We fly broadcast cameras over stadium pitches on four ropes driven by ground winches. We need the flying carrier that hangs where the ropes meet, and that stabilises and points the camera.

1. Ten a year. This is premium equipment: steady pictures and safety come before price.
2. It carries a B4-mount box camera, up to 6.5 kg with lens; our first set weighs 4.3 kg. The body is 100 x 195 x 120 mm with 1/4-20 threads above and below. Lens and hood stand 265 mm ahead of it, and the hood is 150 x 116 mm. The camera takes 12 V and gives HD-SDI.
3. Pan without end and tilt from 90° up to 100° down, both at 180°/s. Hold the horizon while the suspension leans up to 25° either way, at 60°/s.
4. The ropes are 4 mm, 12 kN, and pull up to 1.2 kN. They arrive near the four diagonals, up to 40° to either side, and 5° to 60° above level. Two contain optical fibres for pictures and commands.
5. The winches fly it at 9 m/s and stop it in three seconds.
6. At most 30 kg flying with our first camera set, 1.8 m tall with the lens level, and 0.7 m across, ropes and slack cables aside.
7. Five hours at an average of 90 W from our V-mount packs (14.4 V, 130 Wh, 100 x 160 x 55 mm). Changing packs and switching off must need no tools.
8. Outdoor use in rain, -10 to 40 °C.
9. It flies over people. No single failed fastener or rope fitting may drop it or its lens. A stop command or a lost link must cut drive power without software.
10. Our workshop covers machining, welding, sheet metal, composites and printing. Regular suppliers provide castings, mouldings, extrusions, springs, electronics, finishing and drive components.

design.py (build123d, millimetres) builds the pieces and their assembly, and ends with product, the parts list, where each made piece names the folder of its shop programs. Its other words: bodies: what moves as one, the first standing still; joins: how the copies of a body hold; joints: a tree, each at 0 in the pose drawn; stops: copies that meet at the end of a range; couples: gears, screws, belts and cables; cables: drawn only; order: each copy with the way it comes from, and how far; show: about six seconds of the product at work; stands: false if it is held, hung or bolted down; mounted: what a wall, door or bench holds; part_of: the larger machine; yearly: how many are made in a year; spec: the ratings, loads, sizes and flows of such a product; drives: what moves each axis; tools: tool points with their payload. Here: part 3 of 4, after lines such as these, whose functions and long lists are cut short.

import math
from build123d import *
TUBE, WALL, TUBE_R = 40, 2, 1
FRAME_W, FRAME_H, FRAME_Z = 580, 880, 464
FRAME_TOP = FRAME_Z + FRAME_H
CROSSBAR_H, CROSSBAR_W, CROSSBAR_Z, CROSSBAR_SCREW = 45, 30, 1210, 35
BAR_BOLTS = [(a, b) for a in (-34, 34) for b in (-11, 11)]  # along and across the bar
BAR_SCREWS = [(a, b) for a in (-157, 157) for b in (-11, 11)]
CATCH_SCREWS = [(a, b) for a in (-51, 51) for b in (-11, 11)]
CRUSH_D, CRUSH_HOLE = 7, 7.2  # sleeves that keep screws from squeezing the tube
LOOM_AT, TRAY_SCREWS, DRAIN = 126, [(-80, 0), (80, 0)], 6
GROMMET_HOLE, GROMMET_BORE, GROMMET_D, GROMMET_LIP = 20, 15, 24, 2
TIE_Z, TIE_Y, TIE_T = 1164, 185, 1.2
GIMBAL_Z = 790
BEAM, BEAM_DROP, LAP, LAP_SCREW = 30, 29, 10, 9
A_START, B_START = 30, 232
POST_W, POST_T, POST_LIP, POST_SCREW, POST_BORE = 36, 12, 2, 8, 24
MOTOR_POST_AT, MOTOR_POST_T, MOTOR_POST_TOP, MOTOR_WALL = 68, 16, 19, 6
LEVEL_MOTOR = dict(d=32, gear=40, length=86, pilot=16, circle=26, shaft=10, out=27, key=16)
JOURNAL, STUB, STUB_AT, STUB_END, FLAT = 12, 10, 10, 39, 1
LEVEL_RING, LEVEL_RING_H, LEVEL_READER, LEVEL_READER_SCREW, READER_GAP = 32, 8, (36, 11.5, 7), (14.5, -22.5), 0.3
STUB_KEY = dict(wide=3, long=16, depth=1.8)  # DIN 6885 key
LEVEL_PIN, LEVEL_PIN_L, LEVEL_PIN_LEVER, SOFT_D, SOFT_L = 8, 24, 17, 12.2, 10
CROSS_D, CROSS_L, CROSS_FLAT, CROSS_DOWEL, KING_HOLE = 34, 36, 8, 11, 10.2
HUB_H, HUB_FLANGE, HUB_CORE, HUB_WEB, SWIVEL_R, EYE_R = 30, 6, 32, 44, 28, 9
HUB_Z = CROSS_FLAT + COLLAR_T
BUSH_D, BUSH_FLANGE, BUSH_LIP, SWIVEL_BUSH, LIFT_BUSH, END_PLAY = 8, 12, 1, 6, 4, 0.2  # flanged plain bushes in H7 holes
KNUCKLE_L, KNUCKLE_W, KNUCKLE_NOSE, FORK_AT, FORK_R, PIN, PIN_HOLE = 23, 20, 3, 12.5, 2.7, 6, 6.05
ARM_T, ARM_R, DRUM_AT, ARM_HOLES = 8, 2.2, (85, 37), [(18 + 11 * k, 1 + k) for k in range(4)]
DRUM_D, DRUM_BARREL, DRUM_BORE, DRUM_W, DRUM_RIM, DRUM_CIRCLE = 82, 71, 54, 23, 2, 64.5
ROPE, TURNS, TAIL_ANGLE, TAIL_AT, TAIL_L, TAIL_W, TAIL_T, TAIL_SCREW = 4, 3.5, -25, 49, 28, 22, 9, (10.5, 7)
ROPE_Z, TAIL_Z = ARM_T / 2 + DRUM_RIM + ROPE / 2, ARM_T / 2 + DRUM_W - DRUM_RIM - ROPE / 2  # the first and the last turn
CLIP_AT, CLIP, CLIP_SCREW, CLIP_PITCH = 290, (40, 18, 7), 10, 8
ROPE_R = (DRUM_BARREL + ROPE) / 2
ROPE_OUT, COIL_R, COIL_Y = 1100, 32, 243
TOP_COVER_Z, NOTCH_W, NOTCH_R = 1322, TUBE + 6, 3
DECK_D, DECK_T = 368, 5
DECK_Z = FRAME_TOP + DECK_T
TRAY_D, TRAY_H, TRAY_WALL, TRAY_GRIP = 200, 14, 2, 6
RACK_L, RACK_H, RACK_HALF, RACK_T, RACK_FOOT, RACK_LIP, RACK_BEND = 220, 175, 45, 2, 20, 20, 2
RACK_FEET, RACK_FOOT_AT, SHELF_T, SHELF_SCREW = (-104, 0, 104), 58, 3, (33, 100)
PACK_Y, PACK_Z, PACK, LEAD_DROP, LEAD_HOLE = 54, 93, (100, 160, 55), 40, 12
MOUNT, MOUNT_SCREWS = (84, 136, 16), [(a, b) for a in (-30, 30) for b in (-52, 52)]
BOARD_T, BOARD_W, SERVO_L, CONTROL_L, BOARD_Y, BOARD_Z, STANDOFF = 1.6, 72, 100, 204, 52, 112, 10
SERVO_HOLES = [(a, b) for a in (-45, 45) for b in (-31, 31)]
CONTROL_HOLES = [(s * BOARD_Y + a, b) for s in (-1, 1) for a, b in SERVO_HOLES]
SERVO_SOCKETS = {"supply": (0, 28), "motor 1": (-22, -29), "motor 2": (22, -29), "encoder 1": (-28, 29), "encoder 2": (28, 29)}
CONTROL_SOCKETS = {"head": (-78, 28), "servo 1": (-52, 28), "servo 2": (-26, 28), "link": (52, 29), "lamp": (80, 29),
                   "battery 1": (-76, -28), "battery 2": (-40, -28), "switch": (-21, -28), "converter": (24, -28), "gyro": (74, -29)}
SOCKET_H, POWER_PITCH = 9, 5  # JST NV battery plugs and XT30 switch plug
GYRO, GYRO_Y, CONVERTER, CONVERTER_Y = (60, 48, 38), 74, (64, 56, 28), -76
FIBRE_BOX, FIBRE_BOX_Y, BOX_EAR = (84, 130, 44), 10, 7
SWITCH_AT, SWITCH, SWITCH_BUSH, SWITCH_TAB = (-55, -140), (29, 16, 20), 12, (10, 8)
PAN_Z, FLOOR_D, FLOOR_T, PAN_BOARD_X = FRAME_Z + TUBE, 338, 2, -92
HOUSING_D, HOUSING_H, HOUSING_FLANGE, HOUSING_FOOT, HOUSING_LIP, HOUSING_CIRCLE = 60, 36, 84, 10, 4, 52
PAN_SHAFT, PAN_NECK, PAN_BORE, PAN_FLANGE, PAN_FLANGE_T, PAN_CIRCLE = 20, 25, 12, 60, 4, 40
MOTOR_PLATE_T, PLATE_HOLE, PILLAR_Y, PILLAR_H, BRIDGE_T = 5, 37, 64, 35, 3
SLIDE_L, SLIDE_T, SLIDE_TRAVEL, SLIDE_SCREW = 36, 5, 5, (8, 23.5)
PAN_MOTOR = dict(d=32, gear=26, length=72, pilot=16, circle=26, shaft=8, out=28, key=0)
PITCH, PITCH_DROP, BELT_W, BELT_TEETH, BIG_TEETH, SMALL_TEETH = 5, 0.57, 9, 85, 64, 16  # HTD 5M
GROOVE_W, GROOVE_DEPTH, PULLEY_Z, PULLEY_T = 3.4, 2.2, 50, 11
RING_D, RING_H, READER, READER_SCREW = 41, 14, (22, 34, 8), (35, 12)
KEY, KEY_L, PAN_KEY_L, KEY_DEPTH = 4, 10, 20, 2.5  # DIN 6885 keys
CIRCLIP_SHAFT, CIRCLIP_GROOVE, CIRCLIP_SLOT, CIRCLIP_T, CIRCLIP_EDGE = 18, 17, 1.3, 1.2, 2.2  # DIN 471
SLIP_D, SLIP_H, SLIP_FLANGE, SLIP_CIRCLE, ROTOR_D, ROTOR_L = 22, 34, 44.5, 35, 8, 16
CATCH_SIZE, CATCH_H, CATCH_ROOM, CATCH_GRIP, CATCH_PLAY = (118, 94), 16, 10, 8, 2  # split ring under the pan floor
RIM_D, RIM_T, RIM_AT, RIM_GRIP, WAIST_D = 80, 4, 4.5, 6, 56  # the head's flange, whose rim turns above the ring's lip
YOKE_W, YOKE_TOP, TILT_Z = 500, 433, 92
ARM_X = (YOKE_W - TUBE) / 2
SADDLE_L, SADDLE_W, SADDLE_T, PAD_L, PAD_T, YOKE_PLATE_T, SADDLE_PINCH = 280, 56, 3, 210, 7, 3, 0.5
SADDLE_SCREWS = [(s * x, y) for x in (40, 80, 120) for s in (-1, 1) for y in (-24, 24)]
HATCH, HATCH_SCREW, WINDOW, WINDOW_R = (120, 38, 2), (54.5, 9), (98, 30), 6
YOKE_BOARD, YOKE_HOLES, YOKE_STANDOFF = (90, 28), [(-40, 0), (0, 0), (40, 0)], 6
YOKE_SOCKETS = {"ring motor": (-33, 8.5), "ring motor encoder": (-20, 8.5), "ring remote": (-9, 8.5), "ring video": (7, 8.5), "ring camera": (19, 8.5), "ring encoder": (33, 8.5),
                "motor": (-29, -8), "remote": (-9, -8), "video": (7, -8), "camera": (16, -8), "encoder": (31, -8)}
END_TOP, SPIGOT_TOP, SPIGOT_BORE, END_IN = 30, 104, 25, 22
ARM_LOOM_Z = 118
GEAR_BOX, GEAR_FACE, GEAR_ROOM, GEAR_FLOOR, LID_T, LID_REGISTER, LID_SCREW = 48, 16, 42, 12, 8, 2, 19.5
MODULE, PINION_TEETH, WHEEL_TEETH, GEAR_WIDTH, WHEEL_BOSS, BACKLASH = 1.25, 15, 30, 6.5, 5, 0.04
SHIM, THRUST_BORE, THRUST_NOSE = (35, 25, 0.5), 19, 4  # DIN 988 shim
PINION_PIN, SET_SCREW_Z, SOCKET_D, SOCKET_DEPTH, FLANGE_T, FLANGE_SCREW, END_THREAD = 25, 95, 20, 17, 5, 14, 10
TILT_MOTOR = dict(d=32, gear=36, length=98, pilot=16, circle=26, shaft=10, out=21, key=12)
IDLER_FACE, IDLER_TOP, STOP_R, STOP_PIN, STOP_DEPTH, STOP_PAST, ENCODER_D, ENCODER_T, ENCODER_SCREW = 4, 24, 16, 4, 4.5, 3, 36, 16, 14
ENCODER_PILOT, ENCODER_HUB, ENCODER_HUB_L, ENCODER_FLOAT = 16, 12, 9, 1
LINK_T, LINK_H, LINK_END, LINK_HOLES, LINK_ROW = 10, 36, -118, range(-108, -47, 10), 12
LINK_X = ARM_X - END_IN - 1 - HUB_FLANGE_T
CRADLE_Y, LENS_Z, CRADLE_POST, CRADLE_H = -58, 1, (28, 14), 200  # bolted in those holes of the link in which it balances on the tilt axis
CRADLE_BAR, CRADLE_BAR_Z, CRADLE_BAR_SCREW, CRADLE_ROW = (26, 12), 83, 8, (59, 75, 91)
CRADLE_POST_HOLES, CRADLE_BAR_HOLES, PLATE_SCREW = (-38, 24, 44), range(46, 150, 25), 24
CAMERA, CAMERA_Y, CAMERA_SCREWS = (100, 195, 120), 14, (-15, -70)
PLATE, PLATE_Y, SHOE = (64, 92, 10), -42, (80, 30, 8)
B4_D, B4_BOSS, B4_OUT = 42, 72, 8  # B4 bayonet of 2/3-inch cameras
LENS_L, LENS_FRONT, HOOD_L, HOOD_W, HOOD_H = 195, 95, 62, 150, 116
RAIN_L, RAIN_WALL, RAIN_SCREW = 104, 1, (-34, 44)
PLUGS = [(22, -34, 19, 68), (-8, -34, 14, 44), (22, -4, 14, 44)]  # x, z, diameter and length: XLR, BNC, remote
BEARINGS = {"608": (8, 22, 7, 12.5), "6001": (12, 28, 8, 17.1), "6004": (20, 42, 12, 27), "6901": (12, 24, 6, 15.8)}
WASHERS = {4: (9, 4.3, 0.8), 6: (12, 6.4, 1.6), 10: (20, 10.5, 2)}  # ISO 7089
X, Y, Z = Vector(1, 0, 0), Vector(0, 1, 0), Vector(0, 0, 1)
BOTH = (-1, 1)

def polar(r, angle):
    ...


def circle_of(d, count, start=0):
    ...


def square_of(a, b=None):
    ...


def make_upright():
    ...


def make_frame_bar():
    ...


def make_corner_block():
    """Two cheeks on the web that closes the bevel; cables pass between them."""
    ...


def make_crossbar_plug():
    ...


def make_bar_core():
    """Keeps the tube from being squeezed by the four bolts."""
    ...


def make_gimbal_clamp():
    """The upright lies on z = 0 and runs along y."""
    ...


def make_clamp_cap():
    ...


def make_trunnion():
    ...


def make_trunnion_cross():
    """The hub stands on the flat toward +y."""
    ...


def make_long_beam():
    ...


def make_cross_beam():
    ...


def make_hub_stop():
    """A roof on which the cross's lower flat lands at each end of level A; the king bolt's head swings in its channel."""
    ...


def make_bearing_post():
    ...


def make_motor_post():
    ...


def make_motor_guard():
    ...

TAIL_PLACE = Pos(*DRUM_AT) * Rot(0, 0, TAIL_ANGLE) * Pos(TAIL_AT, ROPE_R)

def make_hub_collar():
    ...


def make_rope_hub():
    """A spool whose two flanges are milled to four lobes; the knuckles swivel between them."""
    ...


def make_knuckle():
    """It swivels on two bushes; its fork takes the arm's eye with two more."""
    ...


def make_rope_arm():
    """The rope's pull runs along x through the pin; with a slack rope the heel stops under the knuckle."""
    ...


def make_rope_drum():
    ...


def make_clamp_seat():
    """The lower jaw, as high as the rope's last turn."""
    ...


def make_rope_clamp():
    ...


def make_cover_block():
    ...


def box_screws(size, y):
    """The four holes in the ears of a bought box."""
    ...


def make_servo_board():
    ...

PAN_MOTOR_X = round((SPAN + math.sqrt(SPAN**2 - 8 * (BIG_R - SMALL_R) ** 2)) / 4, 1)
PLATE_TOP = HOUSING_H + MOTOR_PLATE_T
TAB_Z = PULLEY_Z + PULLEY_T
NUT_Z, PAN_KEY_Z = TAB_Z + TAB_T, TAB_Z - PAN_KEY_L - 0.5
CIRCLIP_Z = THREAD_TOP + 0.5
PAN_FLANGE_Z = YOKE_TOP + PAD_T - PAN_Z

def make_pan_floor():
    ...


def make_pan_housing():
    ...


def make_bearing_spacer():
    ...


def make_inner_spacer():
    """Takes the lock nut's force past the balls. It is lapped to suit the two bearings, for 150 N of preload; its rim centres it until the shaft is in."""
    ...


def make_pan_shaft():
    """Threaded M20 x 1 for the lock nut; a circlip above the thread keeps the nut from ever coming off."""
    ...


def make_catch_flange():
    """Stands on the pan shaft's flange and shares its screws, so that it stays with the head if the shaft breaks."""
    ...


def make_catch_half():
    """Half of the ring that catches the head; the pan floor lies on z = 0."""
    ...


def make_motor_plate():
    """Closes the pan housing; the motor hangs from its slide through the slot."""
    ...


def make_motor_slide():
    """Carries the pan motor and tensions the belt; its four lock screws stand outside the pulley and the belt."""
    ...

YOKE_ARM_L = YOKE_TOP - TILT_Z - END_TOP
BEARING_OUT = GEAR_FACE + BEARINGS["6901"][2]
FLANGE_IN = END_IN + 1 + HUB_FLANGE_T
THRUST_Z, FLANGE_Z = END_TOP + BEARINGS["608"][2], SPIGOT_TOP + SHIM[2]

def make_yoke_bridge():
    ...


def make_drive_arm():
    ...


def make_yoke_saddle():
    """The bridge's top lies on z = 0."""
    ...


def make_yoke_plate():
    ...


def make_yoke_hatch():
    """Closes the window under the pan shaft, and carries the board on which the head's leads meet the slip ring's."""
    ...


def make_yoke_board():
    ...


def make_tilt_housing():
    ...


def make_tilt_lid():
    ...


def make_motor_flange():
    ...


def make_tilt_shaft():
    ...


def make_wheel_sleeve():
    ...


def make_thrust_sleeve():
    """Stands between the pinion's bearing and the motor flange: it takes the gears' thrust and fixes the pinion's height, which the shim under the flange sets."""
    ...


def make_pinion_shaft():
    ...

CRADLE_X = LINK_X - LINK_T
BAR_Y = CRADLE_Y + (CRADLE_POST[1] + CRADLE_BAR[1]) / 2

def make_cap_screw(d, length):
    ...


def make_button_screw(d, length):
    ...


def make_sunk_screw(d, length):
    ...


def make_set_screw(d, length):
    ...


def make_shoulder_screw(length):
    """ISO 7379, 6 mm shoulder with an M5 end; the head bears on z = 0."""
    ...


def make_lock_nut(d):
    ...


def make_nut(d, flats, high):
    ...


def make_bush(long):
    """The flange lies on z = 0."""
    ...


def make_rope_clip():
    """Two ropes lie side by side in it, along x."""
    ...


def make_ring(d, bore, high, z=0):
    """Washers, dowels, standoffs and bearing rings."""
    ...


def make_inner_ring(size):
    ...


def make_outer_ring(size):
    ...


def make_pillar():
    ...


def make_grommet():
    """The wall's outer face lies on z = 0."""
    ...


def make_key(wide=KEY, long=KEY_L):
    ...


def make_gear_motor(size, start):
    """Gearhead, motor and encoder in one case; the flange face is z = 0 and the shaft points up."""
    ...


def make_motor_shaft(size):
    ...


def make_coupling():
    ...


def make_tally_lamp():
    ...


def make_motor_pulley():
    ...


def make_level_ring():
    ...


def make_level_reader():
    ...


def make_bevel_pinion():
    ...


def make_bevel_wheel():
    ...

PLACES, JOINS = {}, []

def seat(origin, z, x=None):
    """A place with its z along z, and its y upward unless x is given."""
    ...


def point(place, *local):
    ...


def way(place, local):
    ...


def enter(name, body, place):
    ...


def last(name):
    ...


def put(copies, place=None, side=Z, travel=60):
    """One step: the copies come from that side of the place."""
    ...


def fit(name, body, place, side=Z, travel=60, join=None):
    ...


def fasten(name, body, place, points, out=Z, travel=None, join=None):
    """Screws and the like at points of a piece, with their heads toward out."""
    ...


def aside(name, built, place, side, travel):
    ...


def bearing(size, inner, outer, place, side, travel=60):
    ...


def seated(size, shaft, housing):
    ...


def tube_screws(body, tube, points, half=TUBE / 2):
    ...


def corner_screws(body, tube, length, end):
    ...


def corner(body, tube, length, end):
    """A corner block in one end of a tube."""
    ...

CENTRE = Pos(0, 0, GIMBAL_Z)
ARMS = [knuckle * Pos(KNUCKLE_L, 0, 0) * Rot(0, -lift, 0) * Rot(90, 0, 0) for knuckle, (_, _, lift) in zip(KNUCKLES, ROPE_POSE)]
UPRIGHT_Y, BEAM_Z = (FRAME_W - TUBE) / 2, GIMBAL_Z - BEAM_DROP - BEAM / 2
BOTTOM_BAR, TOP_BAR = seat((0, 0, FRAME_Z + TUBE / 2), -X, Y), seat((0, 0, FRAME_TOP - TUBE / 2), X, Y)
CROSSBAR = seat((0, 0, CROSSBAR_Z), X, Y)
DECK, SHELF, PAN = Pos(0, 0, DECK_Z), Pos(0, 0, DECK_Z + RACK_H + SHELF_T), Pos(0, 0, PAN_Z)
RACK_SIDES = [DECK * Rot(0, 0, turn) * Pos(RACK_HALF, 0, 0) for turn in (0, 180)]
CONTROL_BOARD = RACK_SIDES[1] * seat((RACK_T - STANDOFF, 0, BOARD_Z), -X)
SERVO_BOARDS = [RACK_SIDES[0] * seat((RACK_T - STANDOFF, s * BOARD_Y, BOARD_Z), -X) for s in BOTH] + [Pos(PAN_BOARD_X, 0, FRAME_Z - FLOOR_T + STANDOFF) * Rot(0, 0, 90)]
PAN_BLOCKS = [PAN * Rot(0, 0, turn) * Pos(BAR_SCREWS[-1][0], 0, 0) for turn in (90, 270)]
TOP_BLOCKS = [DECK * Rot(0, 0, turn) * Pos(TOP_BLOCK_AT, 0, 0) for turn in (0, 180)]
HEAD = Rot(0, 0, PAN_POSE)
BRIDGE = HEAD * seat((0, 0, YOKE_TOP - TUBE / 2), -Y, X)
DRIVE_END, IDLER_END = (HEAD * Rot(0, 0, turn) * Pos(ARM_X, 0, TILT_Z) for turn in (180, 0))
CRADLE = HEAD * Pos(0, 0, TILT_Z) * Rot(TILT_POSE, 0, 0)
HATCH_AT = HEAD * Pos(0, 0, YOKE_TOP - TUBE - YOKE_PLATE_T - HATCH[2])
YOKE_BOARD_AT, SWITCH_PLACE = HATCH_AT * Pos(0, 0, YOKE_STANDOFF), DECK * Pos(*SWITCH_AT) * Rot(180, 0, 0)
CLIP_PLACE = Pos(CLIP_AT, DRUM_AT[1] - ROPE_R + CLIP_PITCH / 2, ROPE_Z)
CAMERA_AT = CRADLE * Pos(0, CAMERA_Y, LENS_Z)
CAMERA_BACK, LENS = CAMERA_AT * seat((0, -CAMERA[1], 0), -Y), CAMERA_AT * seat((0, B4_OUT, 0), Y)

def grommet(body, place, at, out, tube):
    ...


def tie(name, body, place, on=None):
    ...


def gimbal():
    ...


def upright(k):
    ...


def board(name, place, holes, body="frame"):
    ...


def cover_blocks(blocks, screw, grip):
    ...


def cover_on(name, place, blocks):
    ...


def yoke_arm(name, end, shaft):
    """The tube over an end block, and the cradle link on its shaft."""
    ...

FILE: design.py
def drive_end():
    end, shaft = DRIVE_END, CRADLE * seat((-ARM_X, 0, 0), -X, Y)
    flange, lid = end * Pos(0, 0, FLANGE_Z), end * seat((GEAR_FACE, 0, 0), X)
    motor = flange * Pos(0, 0, FLANGE_T) * Rot(0, 180, 0)
    built = fit("Tilt housing", "yoke", end, None) + bearing("6901", "cradle", "yoke", shaft * Pos(0, 0, -GEAR_FLOOR - BEARINGS["6901"][2]), Z)
    built += fit("Tilt shaft", "cradle", shaft, -Z) + fit("Wheel sleeve", "cradle", shaft)
    seated("6901", None, "Tilt housing")
    key = enter("Key", "cradle", shaft * seat((JOURNAL / 2 - KEY_DEPTH, 0, (WHEEL_BOSS + GEAR_FACE) / 2), X, Z))
    built += [{"put": [key], "path": [way(shaft, X * 4), way(shaft, Z * 40)]}]
    unit = put([enter("Tilt motor", "yoke", motor), enter("Tilt motor shaft", "tilt motor", motor)]) + fit("Motor flange", "yoke", flange, -Z)
    unit += fasten("Sunk screw M3x10", "yoke", flange, [(x, y, 0) for x, y in circle_of(TILT_MOTOR["circle"], 4)], -Z)
    pinion = fit("Pinion shaft", "tilt motor", end, None) + fit("Thrust sleeve", "yoke", end, -Z, 100) + bearing("608", "tilt motor", "yoke", end * Pos(0, 0, END_TOP), -Z)
    seated("608", "Pinion shaft", None)
    pinion += fit("Bevel pinion", "tilt motor", end, -Z) + fit("Pinion pin", "tilt motor", end * seat((0, -7, PINION_PIN), Y), join=("Pinion shaft", "press"))
    unit += aside("pinion", pinion, end, -Z, 40) + fasten("Set screw M4x5", "tilt motor", end, [(0, -SOCKET_D / 2, SET_SCREW_Z)], -Y)  # pushed home against the sleeve, then locked
    built += fit("Shim", "yoke", end * Pos(0, 0, SPIGOT_TOP))  # chosen in steps of 0.1 for the gears' backlash
    built += aside("tilt motor", unit, end, Z, 120) + fasten("Screw M3x12 cap", "yoke", flange, [(x, y, FLANGE_T) for x, y in square_of(FLANGE_SCREW)], travel=120)
    built += fit("Bevel wheel", "cradle", shaft) + bearing("6901", "cradle", "yoke", shaft * Pos(0, 0, GEAR_FACE), Z) + fit("Tilt lid", "yoke", lid)
    seated("6901", None, "Tilt lid")
    built += fasten("Screw M3x12", "yoke", lid, [(x, y, LID_T) for x, y in square_of(LID_SCREW)])
    built += fit("End washer", "cradle", shaft * Pos(0, 0, BEARING_OUT)) + fasten("Screw M4x10", "cradle", shaft, [(0, 0, BEARING_OUT + 1.2)])
    arm, tube = yoke_arm("Drive arm", end, shaft)
    return aside("drive arm", built + arm, end, -Z, 100) + corner_screws("yoke", tube, YOKE_ARM_L, 1)


def idler_end():
    end, shaft = IDLER_END, CRADLE * seat((ARM_X, 0, 0), X, Y)
    encoder = end * seat((-IDLER_FACE, 0, 0), X)
    unit = fit("Idler shaft", "cradle", shaft, None) + fit("Stop pin", "cradle", shaft * Pos(STOP_R, 0, -FLANGE_IN), join=("Idler shaft", "press"))
    unit += bearing("6901", "cradle", "yoke", shaft * Pos(0, 0, -END_IN), Z)
    built = fit("Idler block", "yoke", end, None) + aside("idler shaft", unit, shaft, -Z, 50)
    seated("6901", "Idler shaft", None)
    built += put([enter("Tilt encoder", "yoke", encoder), enter("Tilt encoder hub", "cradle", shaft * Pos(0, 0, ENCODER_FLOAT - IDLER_FACE))], encoder)
    JOINS.append([last("Tilt encoder hub"), last("Idler shaft"), "glue"])  # against the shoulder, with retaining compound of medium strength
    built += fasten("Screw M3x8", "yoke", encoder, [(s * ENCODER_SCREW, 0, 3) for s in BOTH])
    arm, tube = yoke_arm("Idler arm", end, shaft)
    arm += grommet("yoke", end, (TUBE / 2, 0, ARM_LOOM_Z), X, "Idler arm")
    arm += tie("Relief tie", "yoke", end * seat((TUBE / 2 - WALL - GROMMET_LIP - 1.8, 0, ARM_LOOM_Z), X))
    return aside("idler arm", built + arm, end, -Z, 100) + corner_screws("yoke", tube, YOKE_ARM_L, 1)


def camera_in_cradle():
    built = fit("Camera", "cradle", CAMERA_AT, None)
    built += fit("Lens", "cradle", LENS, join=("Camera", "press"))  # held by the B4 bayonet and its locking ring
    built += fit("Front glass", "cradle", LENS * Pos(0, 0, LENS_L - 10), join=("Lens", "glue"))  # comes in the lens, behind a retaining ring
    built += fit("Lens hood", "cradle", LENS * Pos(0, 0, LENS_L), join=("Lens", "press"))  # pushed on and held by its own clamp screw
    for s in BOTH:
        plate = CAMERA_AT * Rot(0, 90 - 90 * s, 0) * Pos(0, PLATE_Y - CAMERA_Y, CAMERA[2] / 2)
        bar = CRADLE * seat((0, BAR_Y, LENS_Z + s * CRADLE_BAR_Z), Y)
        built += fit("Camera plate", "cradle", plate) + fasten("Washer M6", "cradle", plate, [(0, y - PLATE_Y, PLATE[2]) for y in CAMERA_SCREWS])
        built += fasten("Camera screw", "cradle", plate, [(0, y - PLATE_Y, PLATE[2] + WASHERS[6][2]) for y in CAMERA_SCREWS])  # 4.4 stands out, within the 4.5 of ISO 1222
        built += fit("Cradle bar", "cradle", bar, s * Y)
        if s > 0:
            shoe = plate * Pos(0, BAR_Y - PLATE_Y, PLATE[2] + CRADLE_BAR[0])
            built += fit("Top shoe", "cradle", shoe) + fasten("Screw M5x35", "cradle", shoe, [(t * PLATE_SCREW, 0, SHOE[2] - 5) for t in BOTH], travel=50)
        else:
            built += fasten("Screw M5x35 button", "cradle", bar, [(t * PLATE_SCREW, -CRADLE_BAR[0] / 2, 0) for t in BOTH], -Y, 50)
    for s in BOTH:
        x = s * (CRADLE_X - CRADLE_POST[0] / 2)
        built += fit("Cradle post", "cradle", CRADLE * seat((x, CRADLE_Y, LENS_Z), Y, Z), -Z)
        built += fasten("Screw M4x25", "cradle", CRADLE, [(x, BAR_Y + CRADLE_BAR[1] / 2, LENS_Z + t * CRADLE_BAR_Z + u * CRADLE_BAR_SCREW) for t in BOTH for u in BOTH], Y)
    built += fit("Rain hood", "cradle", CAMERA_BACK, Z, 130) + fasten("Screw M4x10", "cradle", CAMERA_BACK, [(s * RAIN_SCREW[0], RAIN_SCREW[1], RAIN_WALL) for s in BOTH])
    for name, (x, y, _, _) in zip(("XLR", "Signal", "Signal"), PLUGS):
        built += fit(f"{name} boot", "cradle", CAMERA_BACK * Pos(x, y, 0), join=("Rain hood", "press"))
        built += fit(f"{name} plug", "cradle", CAMERA_BACK * Pos(x, y, 0), join=("Camera", "press"))  # each plug locks by its own latch or bayonet
    built = aside("cradle", built, CRADLE, -Y, 400)
    return built + [step for s in BOTH for step in fasten("Screw M5x20", "cradle", CRADLE, [(s * LINK_X, CRADLE_Y, t * LINK_ROW) for t in BOTH], s * X)]


def yoke():
    """The mitres and corner blocks go together with silicone sealant; each lead is drawn in from its motor, encoder or grommet to the window, small plug first."""
    saddle = HEAD * Pos(0, 0, YOKE_TOP)
    built = fit("Yoke bridge", "yoke", BRIDGE, None) + fit("Yoke saddle", "yoke", saddle) + fit("Yoke plate", "yoke", saddle * Pos(0, 0, -TUBE - YOKE_PLATE_T), -Z)
    built += fasten("Screw M4x55", "yoke", saddle, [(x, y, PAD_T if abs(x) < PAD_L / 2 else SADDLE_T) for x, y in SADDLE_SCREWS], travel=60)
    built += fasten("Nut M4", "yoke", saddle, [(x, y, -TUBE - YOKE_PLATE_T) for x, y in SADDLE_SCREWS], -Z)
    built += fit("Pan shaft", "yoke", HEAD * PAN) + fit("Catch flange", "yoke", HEAD * PAN * Pos(0, 0, PAN_FLANGE_Z + PAN_FLANGE_T), travel=140)
    built += fasten("Screw M4x16", "yoke", HEAD * PAN, [(x, y, PAN_FLANGE_Z + PAN_FLANGE_T + RIM_GRIP) for x, y in circle_of(PAN_CIRCLE, 6)])
    return built + corner("yoke", BRIDGE, YOKE_W, -1) + corner("yoke", BRIDGE, YOKE_W, 1) + drive_end() + idler_end() + camera_in_cradle()


def frame_bar(place, screws):
    built = fit("Frame bar", "frame", place, None) + fit("Bar core", "frame", Pos(place.position) * Rot(0, 0, 90), X, FRAME_W)
    return built + fasten("Crush sleeve", "frame", place, [(a, TUBE / 2 - WALL, b) for a, b in screws], -Y, 45)


def pan_drive():
    """The motor drops in on its slide and the belt is laid on; the slide is then drawn outward with 80 N and locked."""
    slide = PAN * Pos(PAN_MOTOR_X, 0, PLATE_TOP)
    shaft = slide * Rot(0, 0, 180 / SMALL_TEETH)
    pulley = shaft * Pos(0, 0, TAB_Z - PLATE_TOP) * Rot(0, 180, 0)
    unit = put([enter("Pan motor", "frame", slide), enter("Pan motor shaft", "pan motor", shaft)]) + fit("Motor slide", "frame", slide)
    unit += fasten("Sunk screw M3x10", "frame", slide, [(x, y, SLIDE_T) for x, y in circle_of(PAN_MOTOR["circle"], 4, 45)])
    unit += fit("Motor pulley", "pan motor", pulley, -Z) + fasten("Set screw M4x6", "pan motor", pulley, [(0, PAN_MOTOR["shaft"] / 2 - FLAT + 6, -4.5)], Y)
    built = aside("pan motor", unit, slide, Z, 100)
    built += [{"put": [enter("Pan belt", "frame", PAN * Pos(0, 0, PULLEY_Z + PULLEY_T / 2))], "in_place": "wound"}]
    built += fasten("Washer M4", "frame", slide, [(x, y, SLIDE_T) for x, y in square_of(*SLIDE_SCREW)])
    return built + fasten("Screw M4x12", "frame", slide, [(x, y, SLIDE_T + WASHERS[4][2]) for x, y in square_of(*SLIDE_SCREW)])


def yoke_hatch():
    """The slip ring's leads go down the shaft's bore, one small plug after the other; all are plugged in with the hatch hanging open."""
    unit = fit("Yoke hatch", "yoke", HATCH_AT, None) + fasten("Short standoff", "yoke", HATCH_AT, [(x, y, 0) for x, y in YOKE_HOLES], join=("Yoke hatch", "press"))
    unit += board("Yoke board", YOKE_BOARD_AT, YOKE_HOLES, "yoke")
    return aside("yoke hatch", unit, HATCH_AT, -Z, 30) + fasten("Screw M3x6", "yoke", HATCH_AT, [(x, y, 0) for x, y in square_of(*HATCH_SCREW)], -Z)


def head():
    floor, plate, rotor = Pos(0, 0, FRAME_Z - FLOOR_T), PAN * Pos(0, 0, HOUSING_H), HEAD * PAN
    bridge = PAN * Pos(0, 0, PLATE_TOP + PILLAR_H)
    built = frame_bar(BOTTOM_BAR, BAR_SCREWS + CATCH_SCREWS) + grommet("frame", PAN, (0, -LOOM_AT, 0), Z, "Frame bar") + fit("Pan housing", "frame", PAN)
    unit = fit("Pan floor", "frame", floor, None) + fasten("Standoff", "frame", floor, [(PAN_BOARD_X + b, a, 0) for a, b in SERVO_HOLES], join=("Pan floor", "press"))
    built += aside("pan floor", unit + board("Servo board", SERVO_BOARDS[2], SERVO_HOLES), floor, -Z, 60)
    built += fasten("Screw M5x50", "frame", floor, [(b, a, 0) for a, b in BAR_BOLTS], -Z, 60) + cover_blocks(PAN_BLOCKS, "Screw M4x50", TUBE + FLOOR_T)
    for z in (HOUSING_LIP, HOUSING_H - BEARINGS["6004"][2]):
        built += bearing("6004", "yoke", "frame", PAN * Pos(0, 0, z), Z)
        if z == HOUSING_LIP:
            between = PAN * Pos(0, 0, z + BEARINGS["6004"][2])
            built += fit("Bearing spacer", "frame", between) + fit("Inner spacer", "yoke", between)
    built += fit("Motor plate", "frame", plate) + fasten("Screw M3x12 cap", "frame", plate, [(x, y, MOTOR_PLATE_T) for x, y in circle_of(HOUSING_CIRCLE, 4, 45)])
    built += fasten("Pillar", "frame", plate, [(0, s * PILLAR_Y, MOTOR_PLATE_T) for s in BOTH]) + aside("yoke", yoke(), PAN, -Z, 135)
    for turn in (0, 180):
        built += fit("Catch half", "frame", floor * Rot(0, 0, turn), X)
    for a, b in CATCH_SCREWS:  # in from the side, beside the yoke, and up into the ring
        copy = enter("Screw M4x55", "frame", floor * seat((b, a, -CATCH_GRIP), -Z, X))
        built += [{"put": [copy], "path": [way(floor, Z * -66), way(floor, Y * math.copysign(250, a))]}]
    built += fasten("Nut M4", "frame", PAN, [(b, a, 0) for a, b in CATCH_SCREWS], travel=25)
    built += fit("Pan key", "yoke", rotor * seat((PAN_SHAFT / 2 - KEY_DEPTH, 0, PAN_KEY_Z + PAN_KEY_L / 2), X, Z), X, 40)
    built += put([enter("Pan encoder ring", "yoke", HEAD * plate), enter("Pan encoder reader", "frame", PAN * Pos(0, 0, PLATE_TOP))], PAN)
    built += fasten("Screw M3x10", "frame", PAN, [(-READER_SCREW[0], s * READER_SCREW[1], PLATE_TOP + READER[2] - 3) for s in BOTH])
    built += fit("Pan pulley", "yoke", rotor * Pos(0, 0, PULLEY_Z)) + fit("Tab washer", "yoke", rotor * Pos(0, 0, TAB_Z)) + fit("Shaft nut", "yoke", rotor * Pos(0, 0, NUT_Z))
    built += fit("Circlip", "yoke", rotor * Pos(0, 0, CIRCLIP_Z + CIRCLIP_SLOT - CIRCLIP_T), travel=10, join=("Pan shaft", "snap")) + pan_drive()
    built += fit("Slip ring bridge", "frame", bridge) + fasten("Screw M4x10", "frame", bridge, [(0, s * PILLAR_Y, BRIDGE_T) for s in BOTH])
    ring = bridge * Pos(0, 0, BRIDGE_T)
    built += fit("Soft sleeve", "yoke", ring * Pos(0, 0, -ROTOR_L), join=("Pan shaft", "press"))
    built += put([enter("Slip ring", "frame", ring), enter("Slip ring rotor", "yoke", ring)], ring)
    JOINS.append([last("Slip ring rotor"), last("Soft sleeve"), "press"])
    built += fasten("Screw M3x6", "frame", ring, [(x, y, 3) for x, y in circle_of(SLIP_CIRCLE, 3)])
    return built + yoke_hatch() + cover_on("Pan cover", floor, PAN_BLOCKS)


def top_bar():
    under = Pos(0, 0, FRAME_TOP - TUBE)
    built = frame_bar(TOP_BAR, BAR_SCREWS + TRAY_SCREWS) + grommet("frame", under, (0, LOOM_AT, 0), -Z, "Frame bar")
    built += [step for s in BOTH for step in grommet("frame", under, (0, s * LOOM_AT, TUBE), Z, "Frame bar")]
    built += fit("Deck", "frame", Pos(0, 0, FRAME_TOP)) + fasten("Screw M4x45", "frame", under, [(b, a, 0) for a, b in BAR_SCREWS], -Z, 50) + cover_blocks(TOP_BLOCKS, "Screw M4x12", DECK_T)
    built += fasten("Screw M5x45", "frame", under, [(b, a, 0) for a, b in BAR_BOLTS], -Z, 55)
    return built + fit("Fibre tray", "frame", under, -Z, 20) + fasten("Screw M4x50", "frame", under, [(b, a, -TRAY_GRIP) for a, b in TRAY_SCREWS], -Z, 65)


def top_housing():
    built = []
    for name, size, y in (("Gyro", GYRO, GYRO_Y), ("DC converter", CONVERTER, CONVERTER_Y)):
        built += fit(name, "frame", DECK * Pos(0, y, 0)) + fasten("Screw M3x8", "frame", DECK, [(a, b, 3) for a, b in box_screws(size, y)], travel=50)
    built += fit("Main switch", "frame", SWITCH_PLACE, -Z) + fasten("Switch nut", "frame", SWITCH_PLACE, [(0, 0, DECK_T)])  # its lever is reached from below, with the cover on
    packs = []
    for k, side in enumerate(RACK_SIDES):
        unit = fit("Rack side", "frame", side, None) + fasten("Standoff", "frame", side, [(RACK_T, a, BOARD_Z + b) for a, b in CONTROL_HOLES], -X, join=("Rack side", "press"))
        unit += fasten("Clinch nut", "frame", side, [(SHELF_SCREW[0] - RACK_HALF, s * SHELF_SCREW[1], RACK_H - RACK_T) for s in BOTH], -Z, 10, ("Rack side", "press"))
        for s in BOTH:
            mount = side * seat((RACK_T, s * PACK_Y, PACK_Z), X)
            unit += fit("Battery mount", "frame", mount) + fasten("Screw M3x8", "frame", mount, [(x, y, -RACK_T) for x, y in MOUNT_SCREWS], -Z)
            packs += fit("Battery", "frame", mount * Pos(0, 0, MOUNT[2]), Y, 160, ("Battery mount", "snap"))
        unit += board("Control board", CONTROL_BOARD, CONTROL_HOLES) if k else [step for place in SERVO_BOARDS[:2] for step in board("Servo board", place, SERVO_HOLES)]
        built += aside(f"rack side {k + 1}", unit, side, Z, 200) + fasten("Screw M4x6", "frame", side, [(RACK_FOOT_AT - RACK_HALF, y, RACK_T) for y in RACK_FEET], travel=200)
    built += fit("Rack shelf", "frame", SHELF * Pos(0, 0, -SHELF_T)) + fasten("Screw M4x10", "frame", SHELF, [(x, y, 0) for x, y in square_of(*SHELF_SCREW)])
    built += fit("Fibre converter", "frame", SHELF * Pos(0, FIBRE_BOX_Y, 0)) + fasten("Screw M3x6", "frame", SHELF, [(x / 2, y, 3) for x, y in box_screws(FIBRE_BOX, FIBRE_BOX_Y)], travel=50)
    return built + packs + cover_on("Top cover", Pos(0, 0, TOP_COVER_Z), TOP_BLOCKS)


ORDER = gimbal() + upright(0)
ORDER += aside("head", head(), CENTRE, Y, 120) + aside("top bar", top_bar(), CENTRE, Y, 120) + fit("Crossbar", "frame", CROSSBAR, X) + upright(1)
ORDER += [step for bar in (BOTTOM_BAR, TOP_BAR) for end in BOTH for step in corner_screws("frame", bar, FRAME_W, end)]
ORDER += tube_screws("frame", CROSSBAR, [(s * (FRAME_W / 2 - TUBE - CROSSBAR_SCREW), 0) for s in BOTH], CROSSBAR_W / 2) + top_housing()
ORDER += tie("Fibre tie", "frame", Pos(0, -UPRIGHT_Y, TIE_Z) * Rot(180, 0, 0), "Upright-1") + tie("Loom tie", "frame", Pos(0, UPRIGHT_Y, TIE_Z), "Upright-2")
ORDER += tie("Beam tie", "gimbal", Pos(0, TIE_Y, BEAM_Z) * Rot(-90, 0, 0), "Long beam-1")
ORDER += [step for k, arm in enumerate(ARMS, 1) for step in fit("Rope clip", f"rope arm {k}", arm * CLIP_PLACE, travel=20)]

# ---- Ropes and cables ----

WORLD, DARK, WHITE, ORANGE = Location(), "#17181a rubber", "#dcdcd6 rubber", "#e2622a rubber"


def run(body, place, *corners, r=0):
    """Corners of a cable's way on one body; r is the radius of a hanging bend."""
    return [(body, (place * Pos(*corner)).position, r) for corner in corners]


def cable(d, finish, *runs):
    """A cable along its corners, each rounded to four diameters or more."""
    corners = [corner for part in runs for corner in part]
    ways = [b[1] - a[1] for a, b in zip(corners, corners[1:])]
    want = [0] + [max(r, 4 * d) * math.tan(math.radians(a.get_angle(b)) / 2) for (_, _, r), a, b in zip(corners[1:], ways, ways[1:])] + [0]
    room = [leg.length / max(a + b, leg.length) for leg, a, b in zip(ways, want, want[1:])]
    through = [(corners[0][0], corners[0][1], ways[0])]
    for k, (body, at, _) in enumerate(corners[1:-1], 1):
        reach = want[k] * min(room[k - 1], room[k])
        through += [(body, at - ways[k - 1].normalized() * reach, ways[k - 1]), (body, at + ways[k].normalized() * reach, ways[k])]
    through.append((corners[-1][0], corners[-1][1], ways[-1]))
    kept = [p for p, after in zip(through, through[1:]) if (p[1] - after[1]).length > 0.5] + through[-1:]
    return {"d": d, "finish": finish, "through": [[body, [round(v, 2) for v in at], [round(v, 4) for v in leg.normalized()]] for body, at, leg in kept]}


def socket(board_place, at, rise=14, shift=0):
    return run("frame", board_place, (at[0] + shift, at[1], BOARD_T + SOCKET_H), (at[0] + shift, at[1], BOARD_T + SOCKET_H + rise))


def control(name, rise=18, shift=0):
    return socket(CONTROL_BOARD, CONTROL_SOCKETS[name], rise, shift)


def servo(k, name, rise=14):
    return socket(SERVO_BOARDS[k], SERVO_SOCKETS[name], rise)


def winding(r, start, sweep, count):
    """The corners of a polygon round a circle, which round off to that circle, each with its share of the way."""
    return [(*polar(r / math.cos(math.radians(sweep / count / 2)), start + sweep * (k + 0.5) / count), (k + 0.5) / count) for k in range(count)]


def rope(k, arm):
    """The rope leaves close to the arm. Three and a half turns on the drum take the pull and the clamp holds the tail, which is then clipped to the standing rope as a closed eye."""
    body, drum = f"rope arm {k}", arm * Pos(*DRUM_AT)
    turns = [(x, y, ROPE_Z + (TAIL_Z - ROPE_Z) * t) for x, y, t in winding(ROPE_R, -90, TAIL_ANGLE - 360 * TURNS, 15)]
    return cable(ROPE, "#b9b7ac rubber", run(body, drum, (ROPE_OUT, -ROPE_R, ROPE_Z), *turns, r=ROPE_R), run(body, arm * TAIL_PLACE, (-TAIL_L, 0, TAIL_Z), (TAIL_L, 0, TAIL_Z)),
                 run(body, arm * CLIP_PLACE, (-CLIP[0], CLIP_PITCH / 2, 0), (CLIP[0], CLIP_PITCH / 2, 0), r=40))


def safety_loop():
    drums = list(enumerate(ARMS, 1))[::-1]
    return {"d": 3, "finish": "stainless steel", "through": [[f"rope arm {k}", point(arm, *DRUM_AT, DRUM_W / 2), way(arm, Z)] for k, arm in drums + drums[:1]]}


def hub_sling(side):
    """Steel wire round two lobes of the hub and under the cross's shoulder: the two slings carry the dolly if the king bolt or its nut fails."""
    x, top = side * (CROSS_L / 2 + A_START) / 2, HUB_Z + HUB_H + 7
    half = [(x, 0, -9.2), (x, 12, -9.2), (x, 12, 10), (2 * side, 26, 24), (2 * side, 26, top)]
    return cable(3, "stainless steel", run("hub", CENTRE, *half, (16 * side, 0, top), *[(a, -b, c) for a, b, c in half[::-1]]))

def lens_tether():
    """A steel wire with one eye round the lens's waist and one through the cradle's top bar."""
    waist, x, z = LENS_L - 50, CRADLE_BAR_HOLES[0], BAR_Y - CAMERA_Y - B4_OUT
    eye = [(x, CRADLE_BAR_Z + up, z + on) for up, on in ((0, 40), (0, -18), (22, -18), (22, 14), (2, 30))]
    return cable(2, "stainless steel", run("cradle", LENS, (-2, 43, waist - 1), *[(a, b, waist - 1 + 2.2 * t) for a, b, t in winding(43, 90, -360, 6)], r=43),
                 run("cradle", LENS, (x, 43, waist + 1.2), *eye))


def fibre_lead(k, side, slack):
    """Out of the rope ahead of the clamp, in a bow that spans every swivel, lift and lean, to its coil at the crossbar, through the tray and up to the converter."""
    y, tray, x = side * COIL_Y, FRAME_TOP - TUBE - 6, 4 * side
    tied = [(-TUBE / 2 - 1.2, side * (UPRIGHT_Y + 8 * (side > 0)), TIE_Z + a) for a in (-35, 15)]
    coil = [(-31 + 7 * t, y - side * a, CROSSBAR_Z + 14 + b) for a, b, t in winding(COIL_R, 180, -810, 9)]
    return cable(2, ORANGE, run(f"rope arm {k}", ARMS[k - 1] * TAIL_PLACE, (12 - TAIL_AT, ROPE / 2, TAIL_Z), (0, 32, TAIL_Z), r=40),
                 run("frame", WORLD, *slack, r=120), run("frame", WORLD, *tied, r=30), run("frame", WORLD, *coil, r=COIL_R), run("frame", WORLD, (-32, side * 150, tray), (-32, side * 30, tray), (0, x, tray), r=9),
                 run("frame", DECK, (0, x, 46), (x, 120, 46), (x, 120, RACK_H + 24), (x, FIBRE_BOX_Y + FIBRE_BOX[1] / 2, RACK_H + 24), r=20))


def battery_lead(k, s, pole):
    """The two packs of one rack side are in series at their plug; both plugs have plus on pin 1 and minus on pin 4."""
    y, z = s * PACK_Y + 2 * pole, PACK_Z - LEAD_DROP
    return cable(3, "#b3221a rubber" if pole > 0 else DARK, run("frame", RACK_SIDES[k], (RACK_T, y, z), (-33, y, z)), control(f"battery {k + 1}", 24, POWER_PITCH * (s * (2 * k - 1) - pole / 2))[::-1])


def gimbal_lead(d, start, a, b, end):
    """Out of the rack, down the far upright and in a loop to the long beam; a and b place it in the bundle."""
    hanging = [(-27, 215, 1264), (-23.4, UPRIGHT_Y, TIE_Z + 75), (-23.4, UPRIGHT_Y, TIE_Z - 35), (-30, 222, 979), (-32, 228, 909), (-62, 272, GIMBAL_Z + 40), (-66, 262, GIMBAL_Z - 30)]
    return cable(d, WHITE, start, run("frame", DECK, (a, LOOM_AT + b, 62), (a, LOOM_AT + b, -70), r=25), run("frame", WORLD, *[(x + a, y + b, z) for x, y, z in hanging], r=60),
                 run("gimbal", WORLD, (a - 18.4, TIE_Y + 25, BEAM_Z + b), (a - 18.4, TIE_Y - 15, BEAM_Z + b), r=30), run("gimbal", Pos(0, 0, BEAM_Z), *end))


def down_the_frame(d, start, x, end):
    """Inside the top bar, the near upright and the bottom bar to the pan unit."""
    edge, slot = 24, -LOOM_AT
    return cable(d, DARK, start, run("frame", WORLD, (x, slot, DECK_Z + 18), (x, slot, FRAME_TOP - edge), (x, edge - FRAME_W / 2, FRAME_TOP - edge), (x, edge - FRAME_W / 2, FRAME_Z + edge), (x, slot, FRAME_Z + edge), r=20), end)


def to_slip_ring(x, z):
    return run("frame", PAN, (x, -LOOM_AT, 62), (x, -66, z), (x, -math.sqrt(SLIP_D**2 / 4 - x**2), z), r=25)


def rotor_lead(d, angle, name):
    """From the slip ring's rotor down the shaft's bore, and in an S to its socket on the yoke board."""
    bore, at, low = polar(3, angle), YOKE_SOCKETS[f"ring {name}"], YOKE_BOARD_AT.position.Z + BOARD_T + SOCKET_H
    high = YOKE_TOP - WALL - low
    reach = (math.dist(bore, at) ** 2 + high**2) / (4 * high)
    return cable(d, DARK, run("yoke", HEAD, (*bore, PAN_Z + PLATE_TOP + PILLAR_H + BRIDGE_T - ROTOR_L), (*bore, low + high - reach), (*at, low + reach), (*at, low), r=high / 2))


def yoke_lead(d, name, rise, side, lane, *rest):
    """From its socket on the yoke board along the bridge to one arm."""
    (x, y), top, z = YOKE_SOCKETS[name], BOARD_T + SOCKET_H, YOKE_TOP - 24
    return cable(d, DARK, run("yoke", YOKE_BOARD_AT, (x, y, top), (x, y, top + rise), (side * 70, y, top + rise)), run("yoke", HEAD, (side * 130, lane, z), (side * (ARM_X - 4), lane, z)), *rest)


def camera_lead(k, thick, name, rise, y):
    x, z, d, length = PLUGS[k]
    out = TILT_Z + ARM_LOOM_Z
    return yoke_lead(thick, name, rise, 1, y, run("yoke", HEAD, (ARM_X - 4, y, out), (ARM_X + 38, y, out)), run("yoke", HEAD, (300, y - 40, 160), (340, y - 130, 70), (290, y - 200, -40), r=90),
                     run("cradle", HEAD, (170, y - 185, -52), (95, y - 175, 25), r=60), run("cradle", CAMERA_BACK, (x + 50, z - 20, length - 8), (x + d / 2 - 1.5, z, length - 8), r=20))


MOTOR_END = MOTOR_POST_AT + MOTOR_WALL + LEVEL_MOTOR["length"] - 5
A_END, B_END, MOTOR_UP, OVER = A_START + MOTOR_END, B_START - MOTOR_END, BEAM_DROP + BEAM / 2, BEAM / 2 + 4
READER_AT, READER_UP = POST_T + LEVEL_READER[2] / 2, MOTOR_UP + LEVEL_READER_SCREW[1]
CONVERTER_END, SLIP_SIDE = CONVERTER_Y - CONVERTER[1] / 2, PLATE_TOP + PILLAR_H + BRIDGE_T + SLIP_H / 2
CABLES = [
    *[rope(k, arm) for k, arm in enumerate(ARMS, 1)],
    safety_loop(), *map(hub_sling, BOTH), lens_tether(),
    fibre_lead(2, 1, [(-115, 172, 979), (-105, 205, 964), (-92, 222, 834), (-52, 250, 834), (-38, 272, 1024)]),
    fibre_lead(3, -1, [(-215, -110, 994), (-215, -10, 964), (-110, -70, 969), (-72, -165, 1044), (-40, -255, 1069)]),
    gimbal_lead(3, servo(0, "motor 1"), -1.6, 1.6, [(-22.6, B_END + 20, 1.6), (-22.6, B_END, MOTOR_UP - 22.6), (-10.4, B_END, MOTOR_UP - 10.4)]),
    gimbal_lead(3, servo(0, "motor 2"), -1.6, -1.6, [(-22.6, 56, 0), (-22.6, 30, OVER), (-22.6, -B_END + 16, OVER), (-22.6, -B_END, MOTOR_UP - 22.6), (-10.4, -B_END, MOTOR_UP - 10.4)]),
    gimbal_lead(3, servo(1, "motor 1"), 1.6, 1.6, [(-19.4, 19, 4), (-130, 19, 4), (-A_END, 0, 4), (-A_END, 0, MOTOR_UP - 15)]),
    gimbal_lead(3, servo(1, "motor 2"), 1.6, -1.6, [(-28, 120, 0), (-28, 70, OVER), (-16, 50, OVER), (24, 50, OVER), (44, 24, 0), (125, 20, 0), (A_END, 0, 0), (A_END, 0, MOTOR_UP - 15)]),
    gimbal_lead(3, servo(0, "encoder 1"), 1.6, 4.8, [(-17, 150, 4.8), (-44, 150, READER_UP), (-44, B_START - READER_AT, READER_UP), (-LEVEL_READER[0] / 2, B_START - READER_AT, READER_UP)]),
    gimbal_lead(3, servo(1, "encoder 1"), 1.6, -4.8, [(-17, 150, -5), (-A_START - READER_AT, 110, 0), (-A_START - READER_AT, 60, READER_UP), (-A_START - READER_AT, LEVEL_READER[0] / 2, READER_UP)]),
    *[gimbal_lead(1.5, control("lamp", shift=s), -4, s, [(-25, 70, s - 4), (-34, 34, s - 18), (-19.8, 19.8, s - 18)]) for s in BOTH],
    *[battery_lead(k, s, pole) for k in (0, 1) for s in BOTH for pole in BOTH],
    *[cable(4, DARK, control(f"servo {k + 1}", 16), servo(k, "supply", 16)[::-1]) for k in (0, 1)],
    *[cable(3, "#b3221a rubber", control("switch", 12, s * POWER_PITCH / 2), run("frame", DECK, (-14.4, CONTROL_SOCKETS["switch"][0] + s * POWER_PITCH / 2, 38 - 2 * s), (-14.4, -116 - 2 * s, 38 - 2 * s)),
            run("frame", SWITCH_PLACE, *[(s * SWITCH_TAB[0], 0, -SWITCH[2] - SWITCH_TAB[1] - up) for up in (20, 0)])) for s in BOTH],
    cable(4, DARK, control("converter"), run("frame", DECK, (-12, -15, 16), (-12, CONVERTER_Y + CONVERTER[1] / 2, 16))),
    cable(3, DARK, control("gyro"), run("frame", DECK, (-12, GYRO_Y + 14, 66), (-12, GYRO_Y + 14, GYRO[2]))),
    cable(3, DARK, control("link"), run("frame", DECK, (-14, 122, RACK_H - 30), (-14, 122, RACK_H + 24), (-14, FIBRE_BOX_Y + FIBRE_BOX[1] / 2, RACK_H + 24))),
    down_the_frame(5, control("head", 22) + run("frame", DECK, (-4.6, -LOOM_AT, 120)), -4.6, run("frame", PAN, (-4.6, -LOOM_AT, 35)) + servo(2, "supply", 45)[::-1]),
    down_the_frame(4, run("frame", DECK, (0.2, CONVERTER_END, 18)), 0.2, to_slip_ring(0.2, SLIP_SIDE)),
    down_the_frame(4, run("frame", SHELF, (14, FIBRE_BOX_Y - FIBRE_BOX[1] / 2, 24), (14, -122, 24), (4.5, -LOOM_AT, -100)), 4.5, to_slip_ring(4.5, SLIP_SIDE)),
    cable(4, DARK, servo(2, "motor 1", 32), run("frame", PAN, (-40, -62, 14), (40, -62, 14), (PAN_MOTOR_X, -62, -25), (PAN_MOTOR_X, 1 - PAN_MOTOR["d"] / 2, -25))),
    cable(3, DARK, servo(2, "encoder 1", 50), run("frame", PAN, (-70, 0, PLATE_TOP + 4), (-RING_D / 2 - READER_GAP - READER[0], 0, PLATE_TOP + 4))),
    cable(4, DARK, servo(2, "motor 2", 100), run("frame", PAN, (-36, -2.2, SLIP_SIDE), (-10.8, -2.2, SLIP_SIDE))),
    cable(3, DARK, servo(2, "encoder 2", 90), run("frame", PAN, (-50, 2.2, SLIP_SIDE + 4), (-10.8, 2.2, SLIP_SIDE + 4))),
    *[rotor_lead(d, 240 - 60 * k, name) for k, (name, d) in enumerate((("motor", 3), ("motor encoder", 2.5), ("remote", 2), ("video", 3), ("camera", 3), ("encoder", 2.5)))],
    yoke_lead(4, "motor", 16, -1, 2.1, run("yoke", DRIVE_END, (-4, -2.1, FLANGE_Z + FLANGE_T + TILT_MOTOR["length"]))),
    yoke_lead(2.5, "encoder", 12, 1, -5.4, run("yoke", IDLER_END, (-4, -5.4, 150), (5, 0, 40), (5, 0, 10.5))),
    camera_lead(0, 4, "camera", 16, -3.5), camera_lead(1, 3, "video", 20, 0.1), camera_lead(2, 4, "remote", 24, 3.7),
    cable(4, DARK, run("cradle", LENS, (-58, -44, 18), (-58, -44, 4), (-38, -44, 4), (-38, -44, -B4_OUT), r=12)),
]

if __name__ == "__main__":
    assembly = Compound(children=[
        PLACES["Cross beam"][0] * make_cross_beam(),  # Cross beam-1
        PLACES["Long beam"][0] * make_long_beam(),  # Long beam-1
        *[place * piece for piece in [make_cap_screw(4, 25)] for place in PLACES["Screw M4x25"]],  # Screw M4x25
        PLACES["Hub stop"][0] * make_hub_stop(),  # Hub stop-1
        *[place * piece for piece in [make_button_screw(4, 12)] for place in PLACES["Screw M4x12"]],  # Screw M4x12
        PLACES["Tally lamp"][0] * make_tally_lamp(),  # Tally lamp-1
        *[place * piece for piece in [make_motor_post()] for place in PLACES["Motor post"]],  # Motor post
        *[place * piece for piece in [make_gear_motor(LEVEL_MOTOR, 0)] for place in PLACES["Levelling motor"]],  # Levelling motor
        *[place * piece for piece in [make_motor_shaft(LEVEL_MOTOR)] for place in PLACES["Levelling motor shaft"]],  # Levelling motor shaft
        *[place * piece for piece in [make_sunk_screw(3, 10)] for place in PLACES["Sunk screw M3x10"]],  # Sunk screw M3x10
        *[place * piece for piece in [make_coupling()] for place in PLACES["Coupling"]],  # Coupling
        *[place * piece for piece in [make_set_screw(4, 6)] for place in PLACES["Set screw M4x6"]],  # Set screw M4x6
        *[place * piece for piece in [make_motor_guard()] for place in PLACES["Motor guard"]],  # Motor guard
        *[place * piece for piece in [make_button_screw(3, 8)] for place in PLACES["Screw M3x8"]],  # Screw M3x8
        *[place * piece for piece in [make_cap_screw(5, 35)] for place in PLACES["Screw M5x35"]],  # Screw M5x35
        PLACES["Trunnion cross"][0] * make_trunnion_cross(),  # Trunnion cross-1
        *[place * piece for piece in [make_inner_ring("6001")] for place in PLACES["Bearing 6001 inner ring"]],  # Bearing 6001 inner ring
        *[place * piece for piece in [make_outer_ring("6001")] for place in PLACES["Bearing 6001 outer ring"]],  # Bearing 6001 outer ring
        *[place * piece for piece in [make_bearing_post()] for place in PLACES["Bearing post"]],  # Bearing post
        *[place * piece for piece in [make_level_ring()] for place in PLACES["Level encoder ring"]],  # Level encoder ring
        *[place * piece for piece in [make_level_reader()] for place in PLACES["Level encoder reader"]],  # Level encoder reader
        *[place * piece for piece in [make_key(STUB_KEY["wide"], STUB_KEY["long"])] for place in PLACES["Stub key"]],  # Stub key
        PLACES["Hub dowel"][0] * make_ring(4, 0, 40),  # Hub dowel-1
        PLACES["Hub collar"][0] * make_hub_collar(),  # Hub collar-1
        PLACES["Rope hub"][0] * make_rope_hub(),  # Rope hub-1
        *[place * piece for piece in [make_rope_arm()] for place in PLACES["Rope arm"]],  # Rope arm
        *[place * piece for piece in [make_bush(LIFT_BUSH)] for place in PLACES["Lift bush"]],  # Lift bush
        *[place * piece for piece in [make_rope_drum()] for place in PLACES["Rope drum"]],  # Rope drum
        *[place * piece for piece in [make_cap_screw(3, 16)] for place in PLACES["Drum screw"]],  # Drum screw
        *[place * piece for piece in [make_rope_clamp()] for place in PLACES["Rope clamp"]],  # Rope clamp
        *[place * piece for piece in [make_clamp_seat()] for place in PLACES["Clamp seat"]],  # Clamp seat
        *[place * piece for piece in [make_cap_screw(3, 35)] for place in PLACES["Screw M3x35"]],  # Screw M3x35
        *[place * piece for piece in [make_rope_clip()] for place in PLACES["Rope clip"]],  # Rope clip
        *[place * piece for piece in [make_knuckle()] for place in PLACES["Knuckle"]],  # Knuckle
        *[place * piece for piece in [make_bush(SWIVEL_BUSH)] for place in PLACES["Swivel bush"]],  # Swivel bush
        *[place * piece for piece in [make_shoulder_screw(HUB_H)] for place in PLACES["Swivel pin"]],  # Swivel pin
        *[place * piece for piece in [make_lock_nut(5)] for place in PLACES["Lock nut M5"]],  # Lock nut M5
        *[place * piece for piece in [make_shoulder_screw(KNUCKLE_W)] for place in PLACES["Lift pin"]],  # Lift pin
        PLACES["King bolt"][0] * make_cap_screw(10, 90),  # King bolt-1
        PLACES["Washer M10"][0] * make_ring(*WASHERS[10]),  # Washer M10-1
        PLACES["King nut"][0] * make_lock_nut(10),  # King nut-1
        *[place * piece for piece in [make_gimbal_clamp()] for place in PLACES["Gimbal clamp"]],  # Gimbal clamp
        *[place * piece for piece in [make_trunnion()] for place in PLACES["Trunnion"]],  # Trunnion
        *[place * piece for piece in [make_sunk_screw(4, 16)] for place in PLACES["Sunk screw M4x16"]],  # Sunk screw M4x16
        *[place * piece for piece in [make_ring(LEVEL_PIN, 0, LEVEL_PIN_L)] for place in PLACES["Level stop pin"]],  # Level stop pin
        *[place * piece for piece in [make_ring(SOFT_D, 7.8, SOFT_L)] for place in PLACES["Soft sleeve"]],  # Soft sleeve
        *[place * piece for piece in [make_upright()] for place in PLACES["Upright"]],  # Upright
        *[place * piece for piece in [make_corner_block()] for place in PLACES["Corner block"]],  # Corner block
        *[place * piece for piece in [make_button_screw(4, 10)] for place in PLACES["Screw M4x10"]],  # Screw M4x10
        *[place * piece for piece in [make_crossbar_plug()] for place in PLACES["Crossbar plug"]],  # Crossbar plug
        *[place * piece for piece in [make_cap_screw(5, 12)] for place in PLACES["Screw M5x12"]],  # Screw M5x12
        *[place * piece for piece in [make_clamp_cap()] for place in PLACES["Clamp cap"]],  # Clamp cap
        *[place * piece for piece in [make_cap_screw(5, 16)] for place in PLACES["Screw M5x16"]],  # Screw M5x16
        *[place * piece for piece in [make_frame_bar()] for place in PLACES["Frame bar"]],  # Frame bar
        *[place * piece for piece in [make_bar_core()] for place in PLACES["Bar core"]],  # Bar core
        *[place * piece for piece in [make_ring(CRUSH_D, 4.3, TUBE - WALL)] for place in PLACES["Crush sleeve"]],  # Crush sleeve
        *[place * piece for piece in [make_grommet()] for place in PLACES["Grommet"]],  # Grommet
        PLACES["Pan housing"][0] * make_pan_housing(),  # Pan housing-1
        PLACES["Pan floor"][0] * make_pan_floor(),  # Pan floor-1
        *[place * piece for piece in [make_ring(4.2, 3, STANDOFF)] for place in PLACES["Standoff"]],  # Standoff
        *[place * piece for piece in [make_servo_board()] for place in PLACES["Servo board"]],  # Servo board
        *[place * piece for piece in [make_button_screw(3, 6)] for place in PLACES["Screw M3x6"]],  # Screw M3x6
        *[place * piece for piece in [make_button_screw(5, 50)] for place in PLACES["Screw M5x50"]],  # Screw M5x50
        *[place * piece for piece in [make_cover_block()] for place in PLACES["Cover block"]],  # Cover block
        *[place * piece for piece in [make_cap_screw(4, 50)] for place in PLACES["Screw M4x50"]],  # Screw M4x50
        *[place * piece for piece in [make_inner_ring("6004")] for place in PLACES["Bearing 6004 inner ring"]],  # Bearing 6004 inner ring
        *[place * piece for piece in [make_outer_ring("6004")] for place in PLACES["Bearing 6004 outer ring"]],  # Bearing 6004 outer ring
        PLACES["Bearing spacer"][0] * make_bearing_spacer(),  # Bearing spacer-1
        PLACES["Inner spacer"][0] * make_inner_spacer(),  # Inner spacer-1
        PLACES["Motor plate"][0] * make_motor_plate(),  # Motor plate-1
        PLACES["Motor slide"][0] * make_motor_slide(),  # Motor slide-1
        *[place * piece for piece in [make_ring(*WASHERS[4])] for place in PLACES["Washer M4"]],  # Washer M4
        PLACES["Pan motor"][0] * make_gear_motor(PAN_MOTOR, 45),  # Pan motor-1
        PLACES["Pan motor shaft"][0] * make_motor_shaft(PAN_MOTOR),  # Pan motor shaft-1
        *[place * piece for piece in [make_button_screw(3, 10)] for place in PLACES["Screw M3x10"]],  # Screw M3x10
        PLACES["Motor pulley"][0] * make_motor_pulley(),  # Motor pulley-1
        *[place * piece for piece in [make_pillar()] for place in PLACES["Pillar"]],  # Pillar
        *[place * piece for piece in [make_cap_screw(3, 12)] for place in PLACES["Screw M3x12 cap"]],  # Screw M3x12 cap
        PLACES["Yoke bridge"][0] * make_yoke_bridge(),  # Yoke bridge-1
        PLACES["Yoke saddle"][0] * make_yoke_saddle(),  # Yoke saddle-1
        PLACES["Yoke plate"][0] * make_yoke_plate(),  # Yoke plate-1
        *[place * piece for piece in [make_cap_screw(4, 55)] for place in PLACES["Screw M4x55"]],  # Screw M4x55
        *[place * piece for piece in [make_nut(4, 7, 3.2)] for place in PLACES["Nut M4"]],  # Nut M4
        PLACES["Yoke hatch"][0] * make_yoke_hatch(),  # Yoke hatch-1
        *[place * piece for piece in [make_ring(4.2, 3, YOKE_STANDOFF)] for place in PLACES["Short standoff"]],  # Short standoff
        PLACES["Yoke board"][0] * make_yoke_board(),  # Yoke board-1
        PLACES["Pan shaft"][0] * make_pan_shaft(),  # Pan shaft-1
        PLACES["Catch flange"][0] * make_catch_flange(),  # Catch flange-1
        *[place * piece for piece in [make_catch_half()] for place in PLACES["Catch half"]],  # Catch half
        PLACES["Tilt housing"][0] * make_tilt_housing(),  # Tilt housing-1
        *[place * piece for piece in [make_inner_ring("6901")] for place in PLACES["Bearing 6901 inner ring"]],  # Bearing 6901 inner ring
        *[place * piece for piece in [make_outer_ring("6901")] for place in PLACES["Bearing 6901 outer ring"]],  # Bearing 6901 outer ring
        PLACES["Tilt shaft"][0] * make_tilt_shaft(),  # Tilt shaft-1
        PLACES["Wheel sleeve"][0] * make_wheel_sleeve(),  # Wheel sleeve-1
        PLACES["Key"][0] * make_key(),  # Key-1
        PLACES["Tilt motor"][0] * make_gear_motor(TILT_MOTOR, 0),  # Tilt motor-1
        PLACES["Tilt motor shaft"][0] * make_motor_shaft(TILT_MOTOR),  # Tilt motor shaft-1
        PLACES["Motor flange"][0] * make_motor_flange(),  # Motor flange-1
        PLACES["Pinion shaft"][0] * make_pinion_shaft(),  # Pinion shaft-1
        PLACES["Thrust sleeve"][0] * make_thrust_sleeve(),  # Thrust sleeve-1
        PLACES["Set screw M4x5"][0] * make_set_screw(4, 5),  # Set screw M4x5-1
        PLACES["Shim"][0] * make_ring(*SHIM),  # Shim-1
        PLACES["Bearing 608 inner ring"][0] * make_inner_ring("608"),  # Bearing 608 inner ring-1
        PLACES["Bearing 608 outer ring"][0] * make_outer_ring("608"),  # Bearing 608 outer ring-1
        PLACES["Bevel pinion"][0] * make_bevel_pinion(),  # Bevel pinion-1
        PLACES["Pinion pin"][0] * make_ring(3, 0, 14),  # Pinion pin-1
        PLACES["Bevel wheel"][0] * make_bevel_wheel(),  # Bevel wheel-1
        PLACES["Tilt lid"][0] * make_tilt_lid(),  # Tilt lid-1
        *[place * piece for piece in [make_button_screw(3, 12)] for place in PLACES["Screw M3x12"]],  # Screw M3x12
        PLACES["End washer"][0] * make_ring(16, 4.3, 1.2),  # End washer-1
        PLACES["Drive arm"][0] * make_drive_arm(),  # Drive arm-1
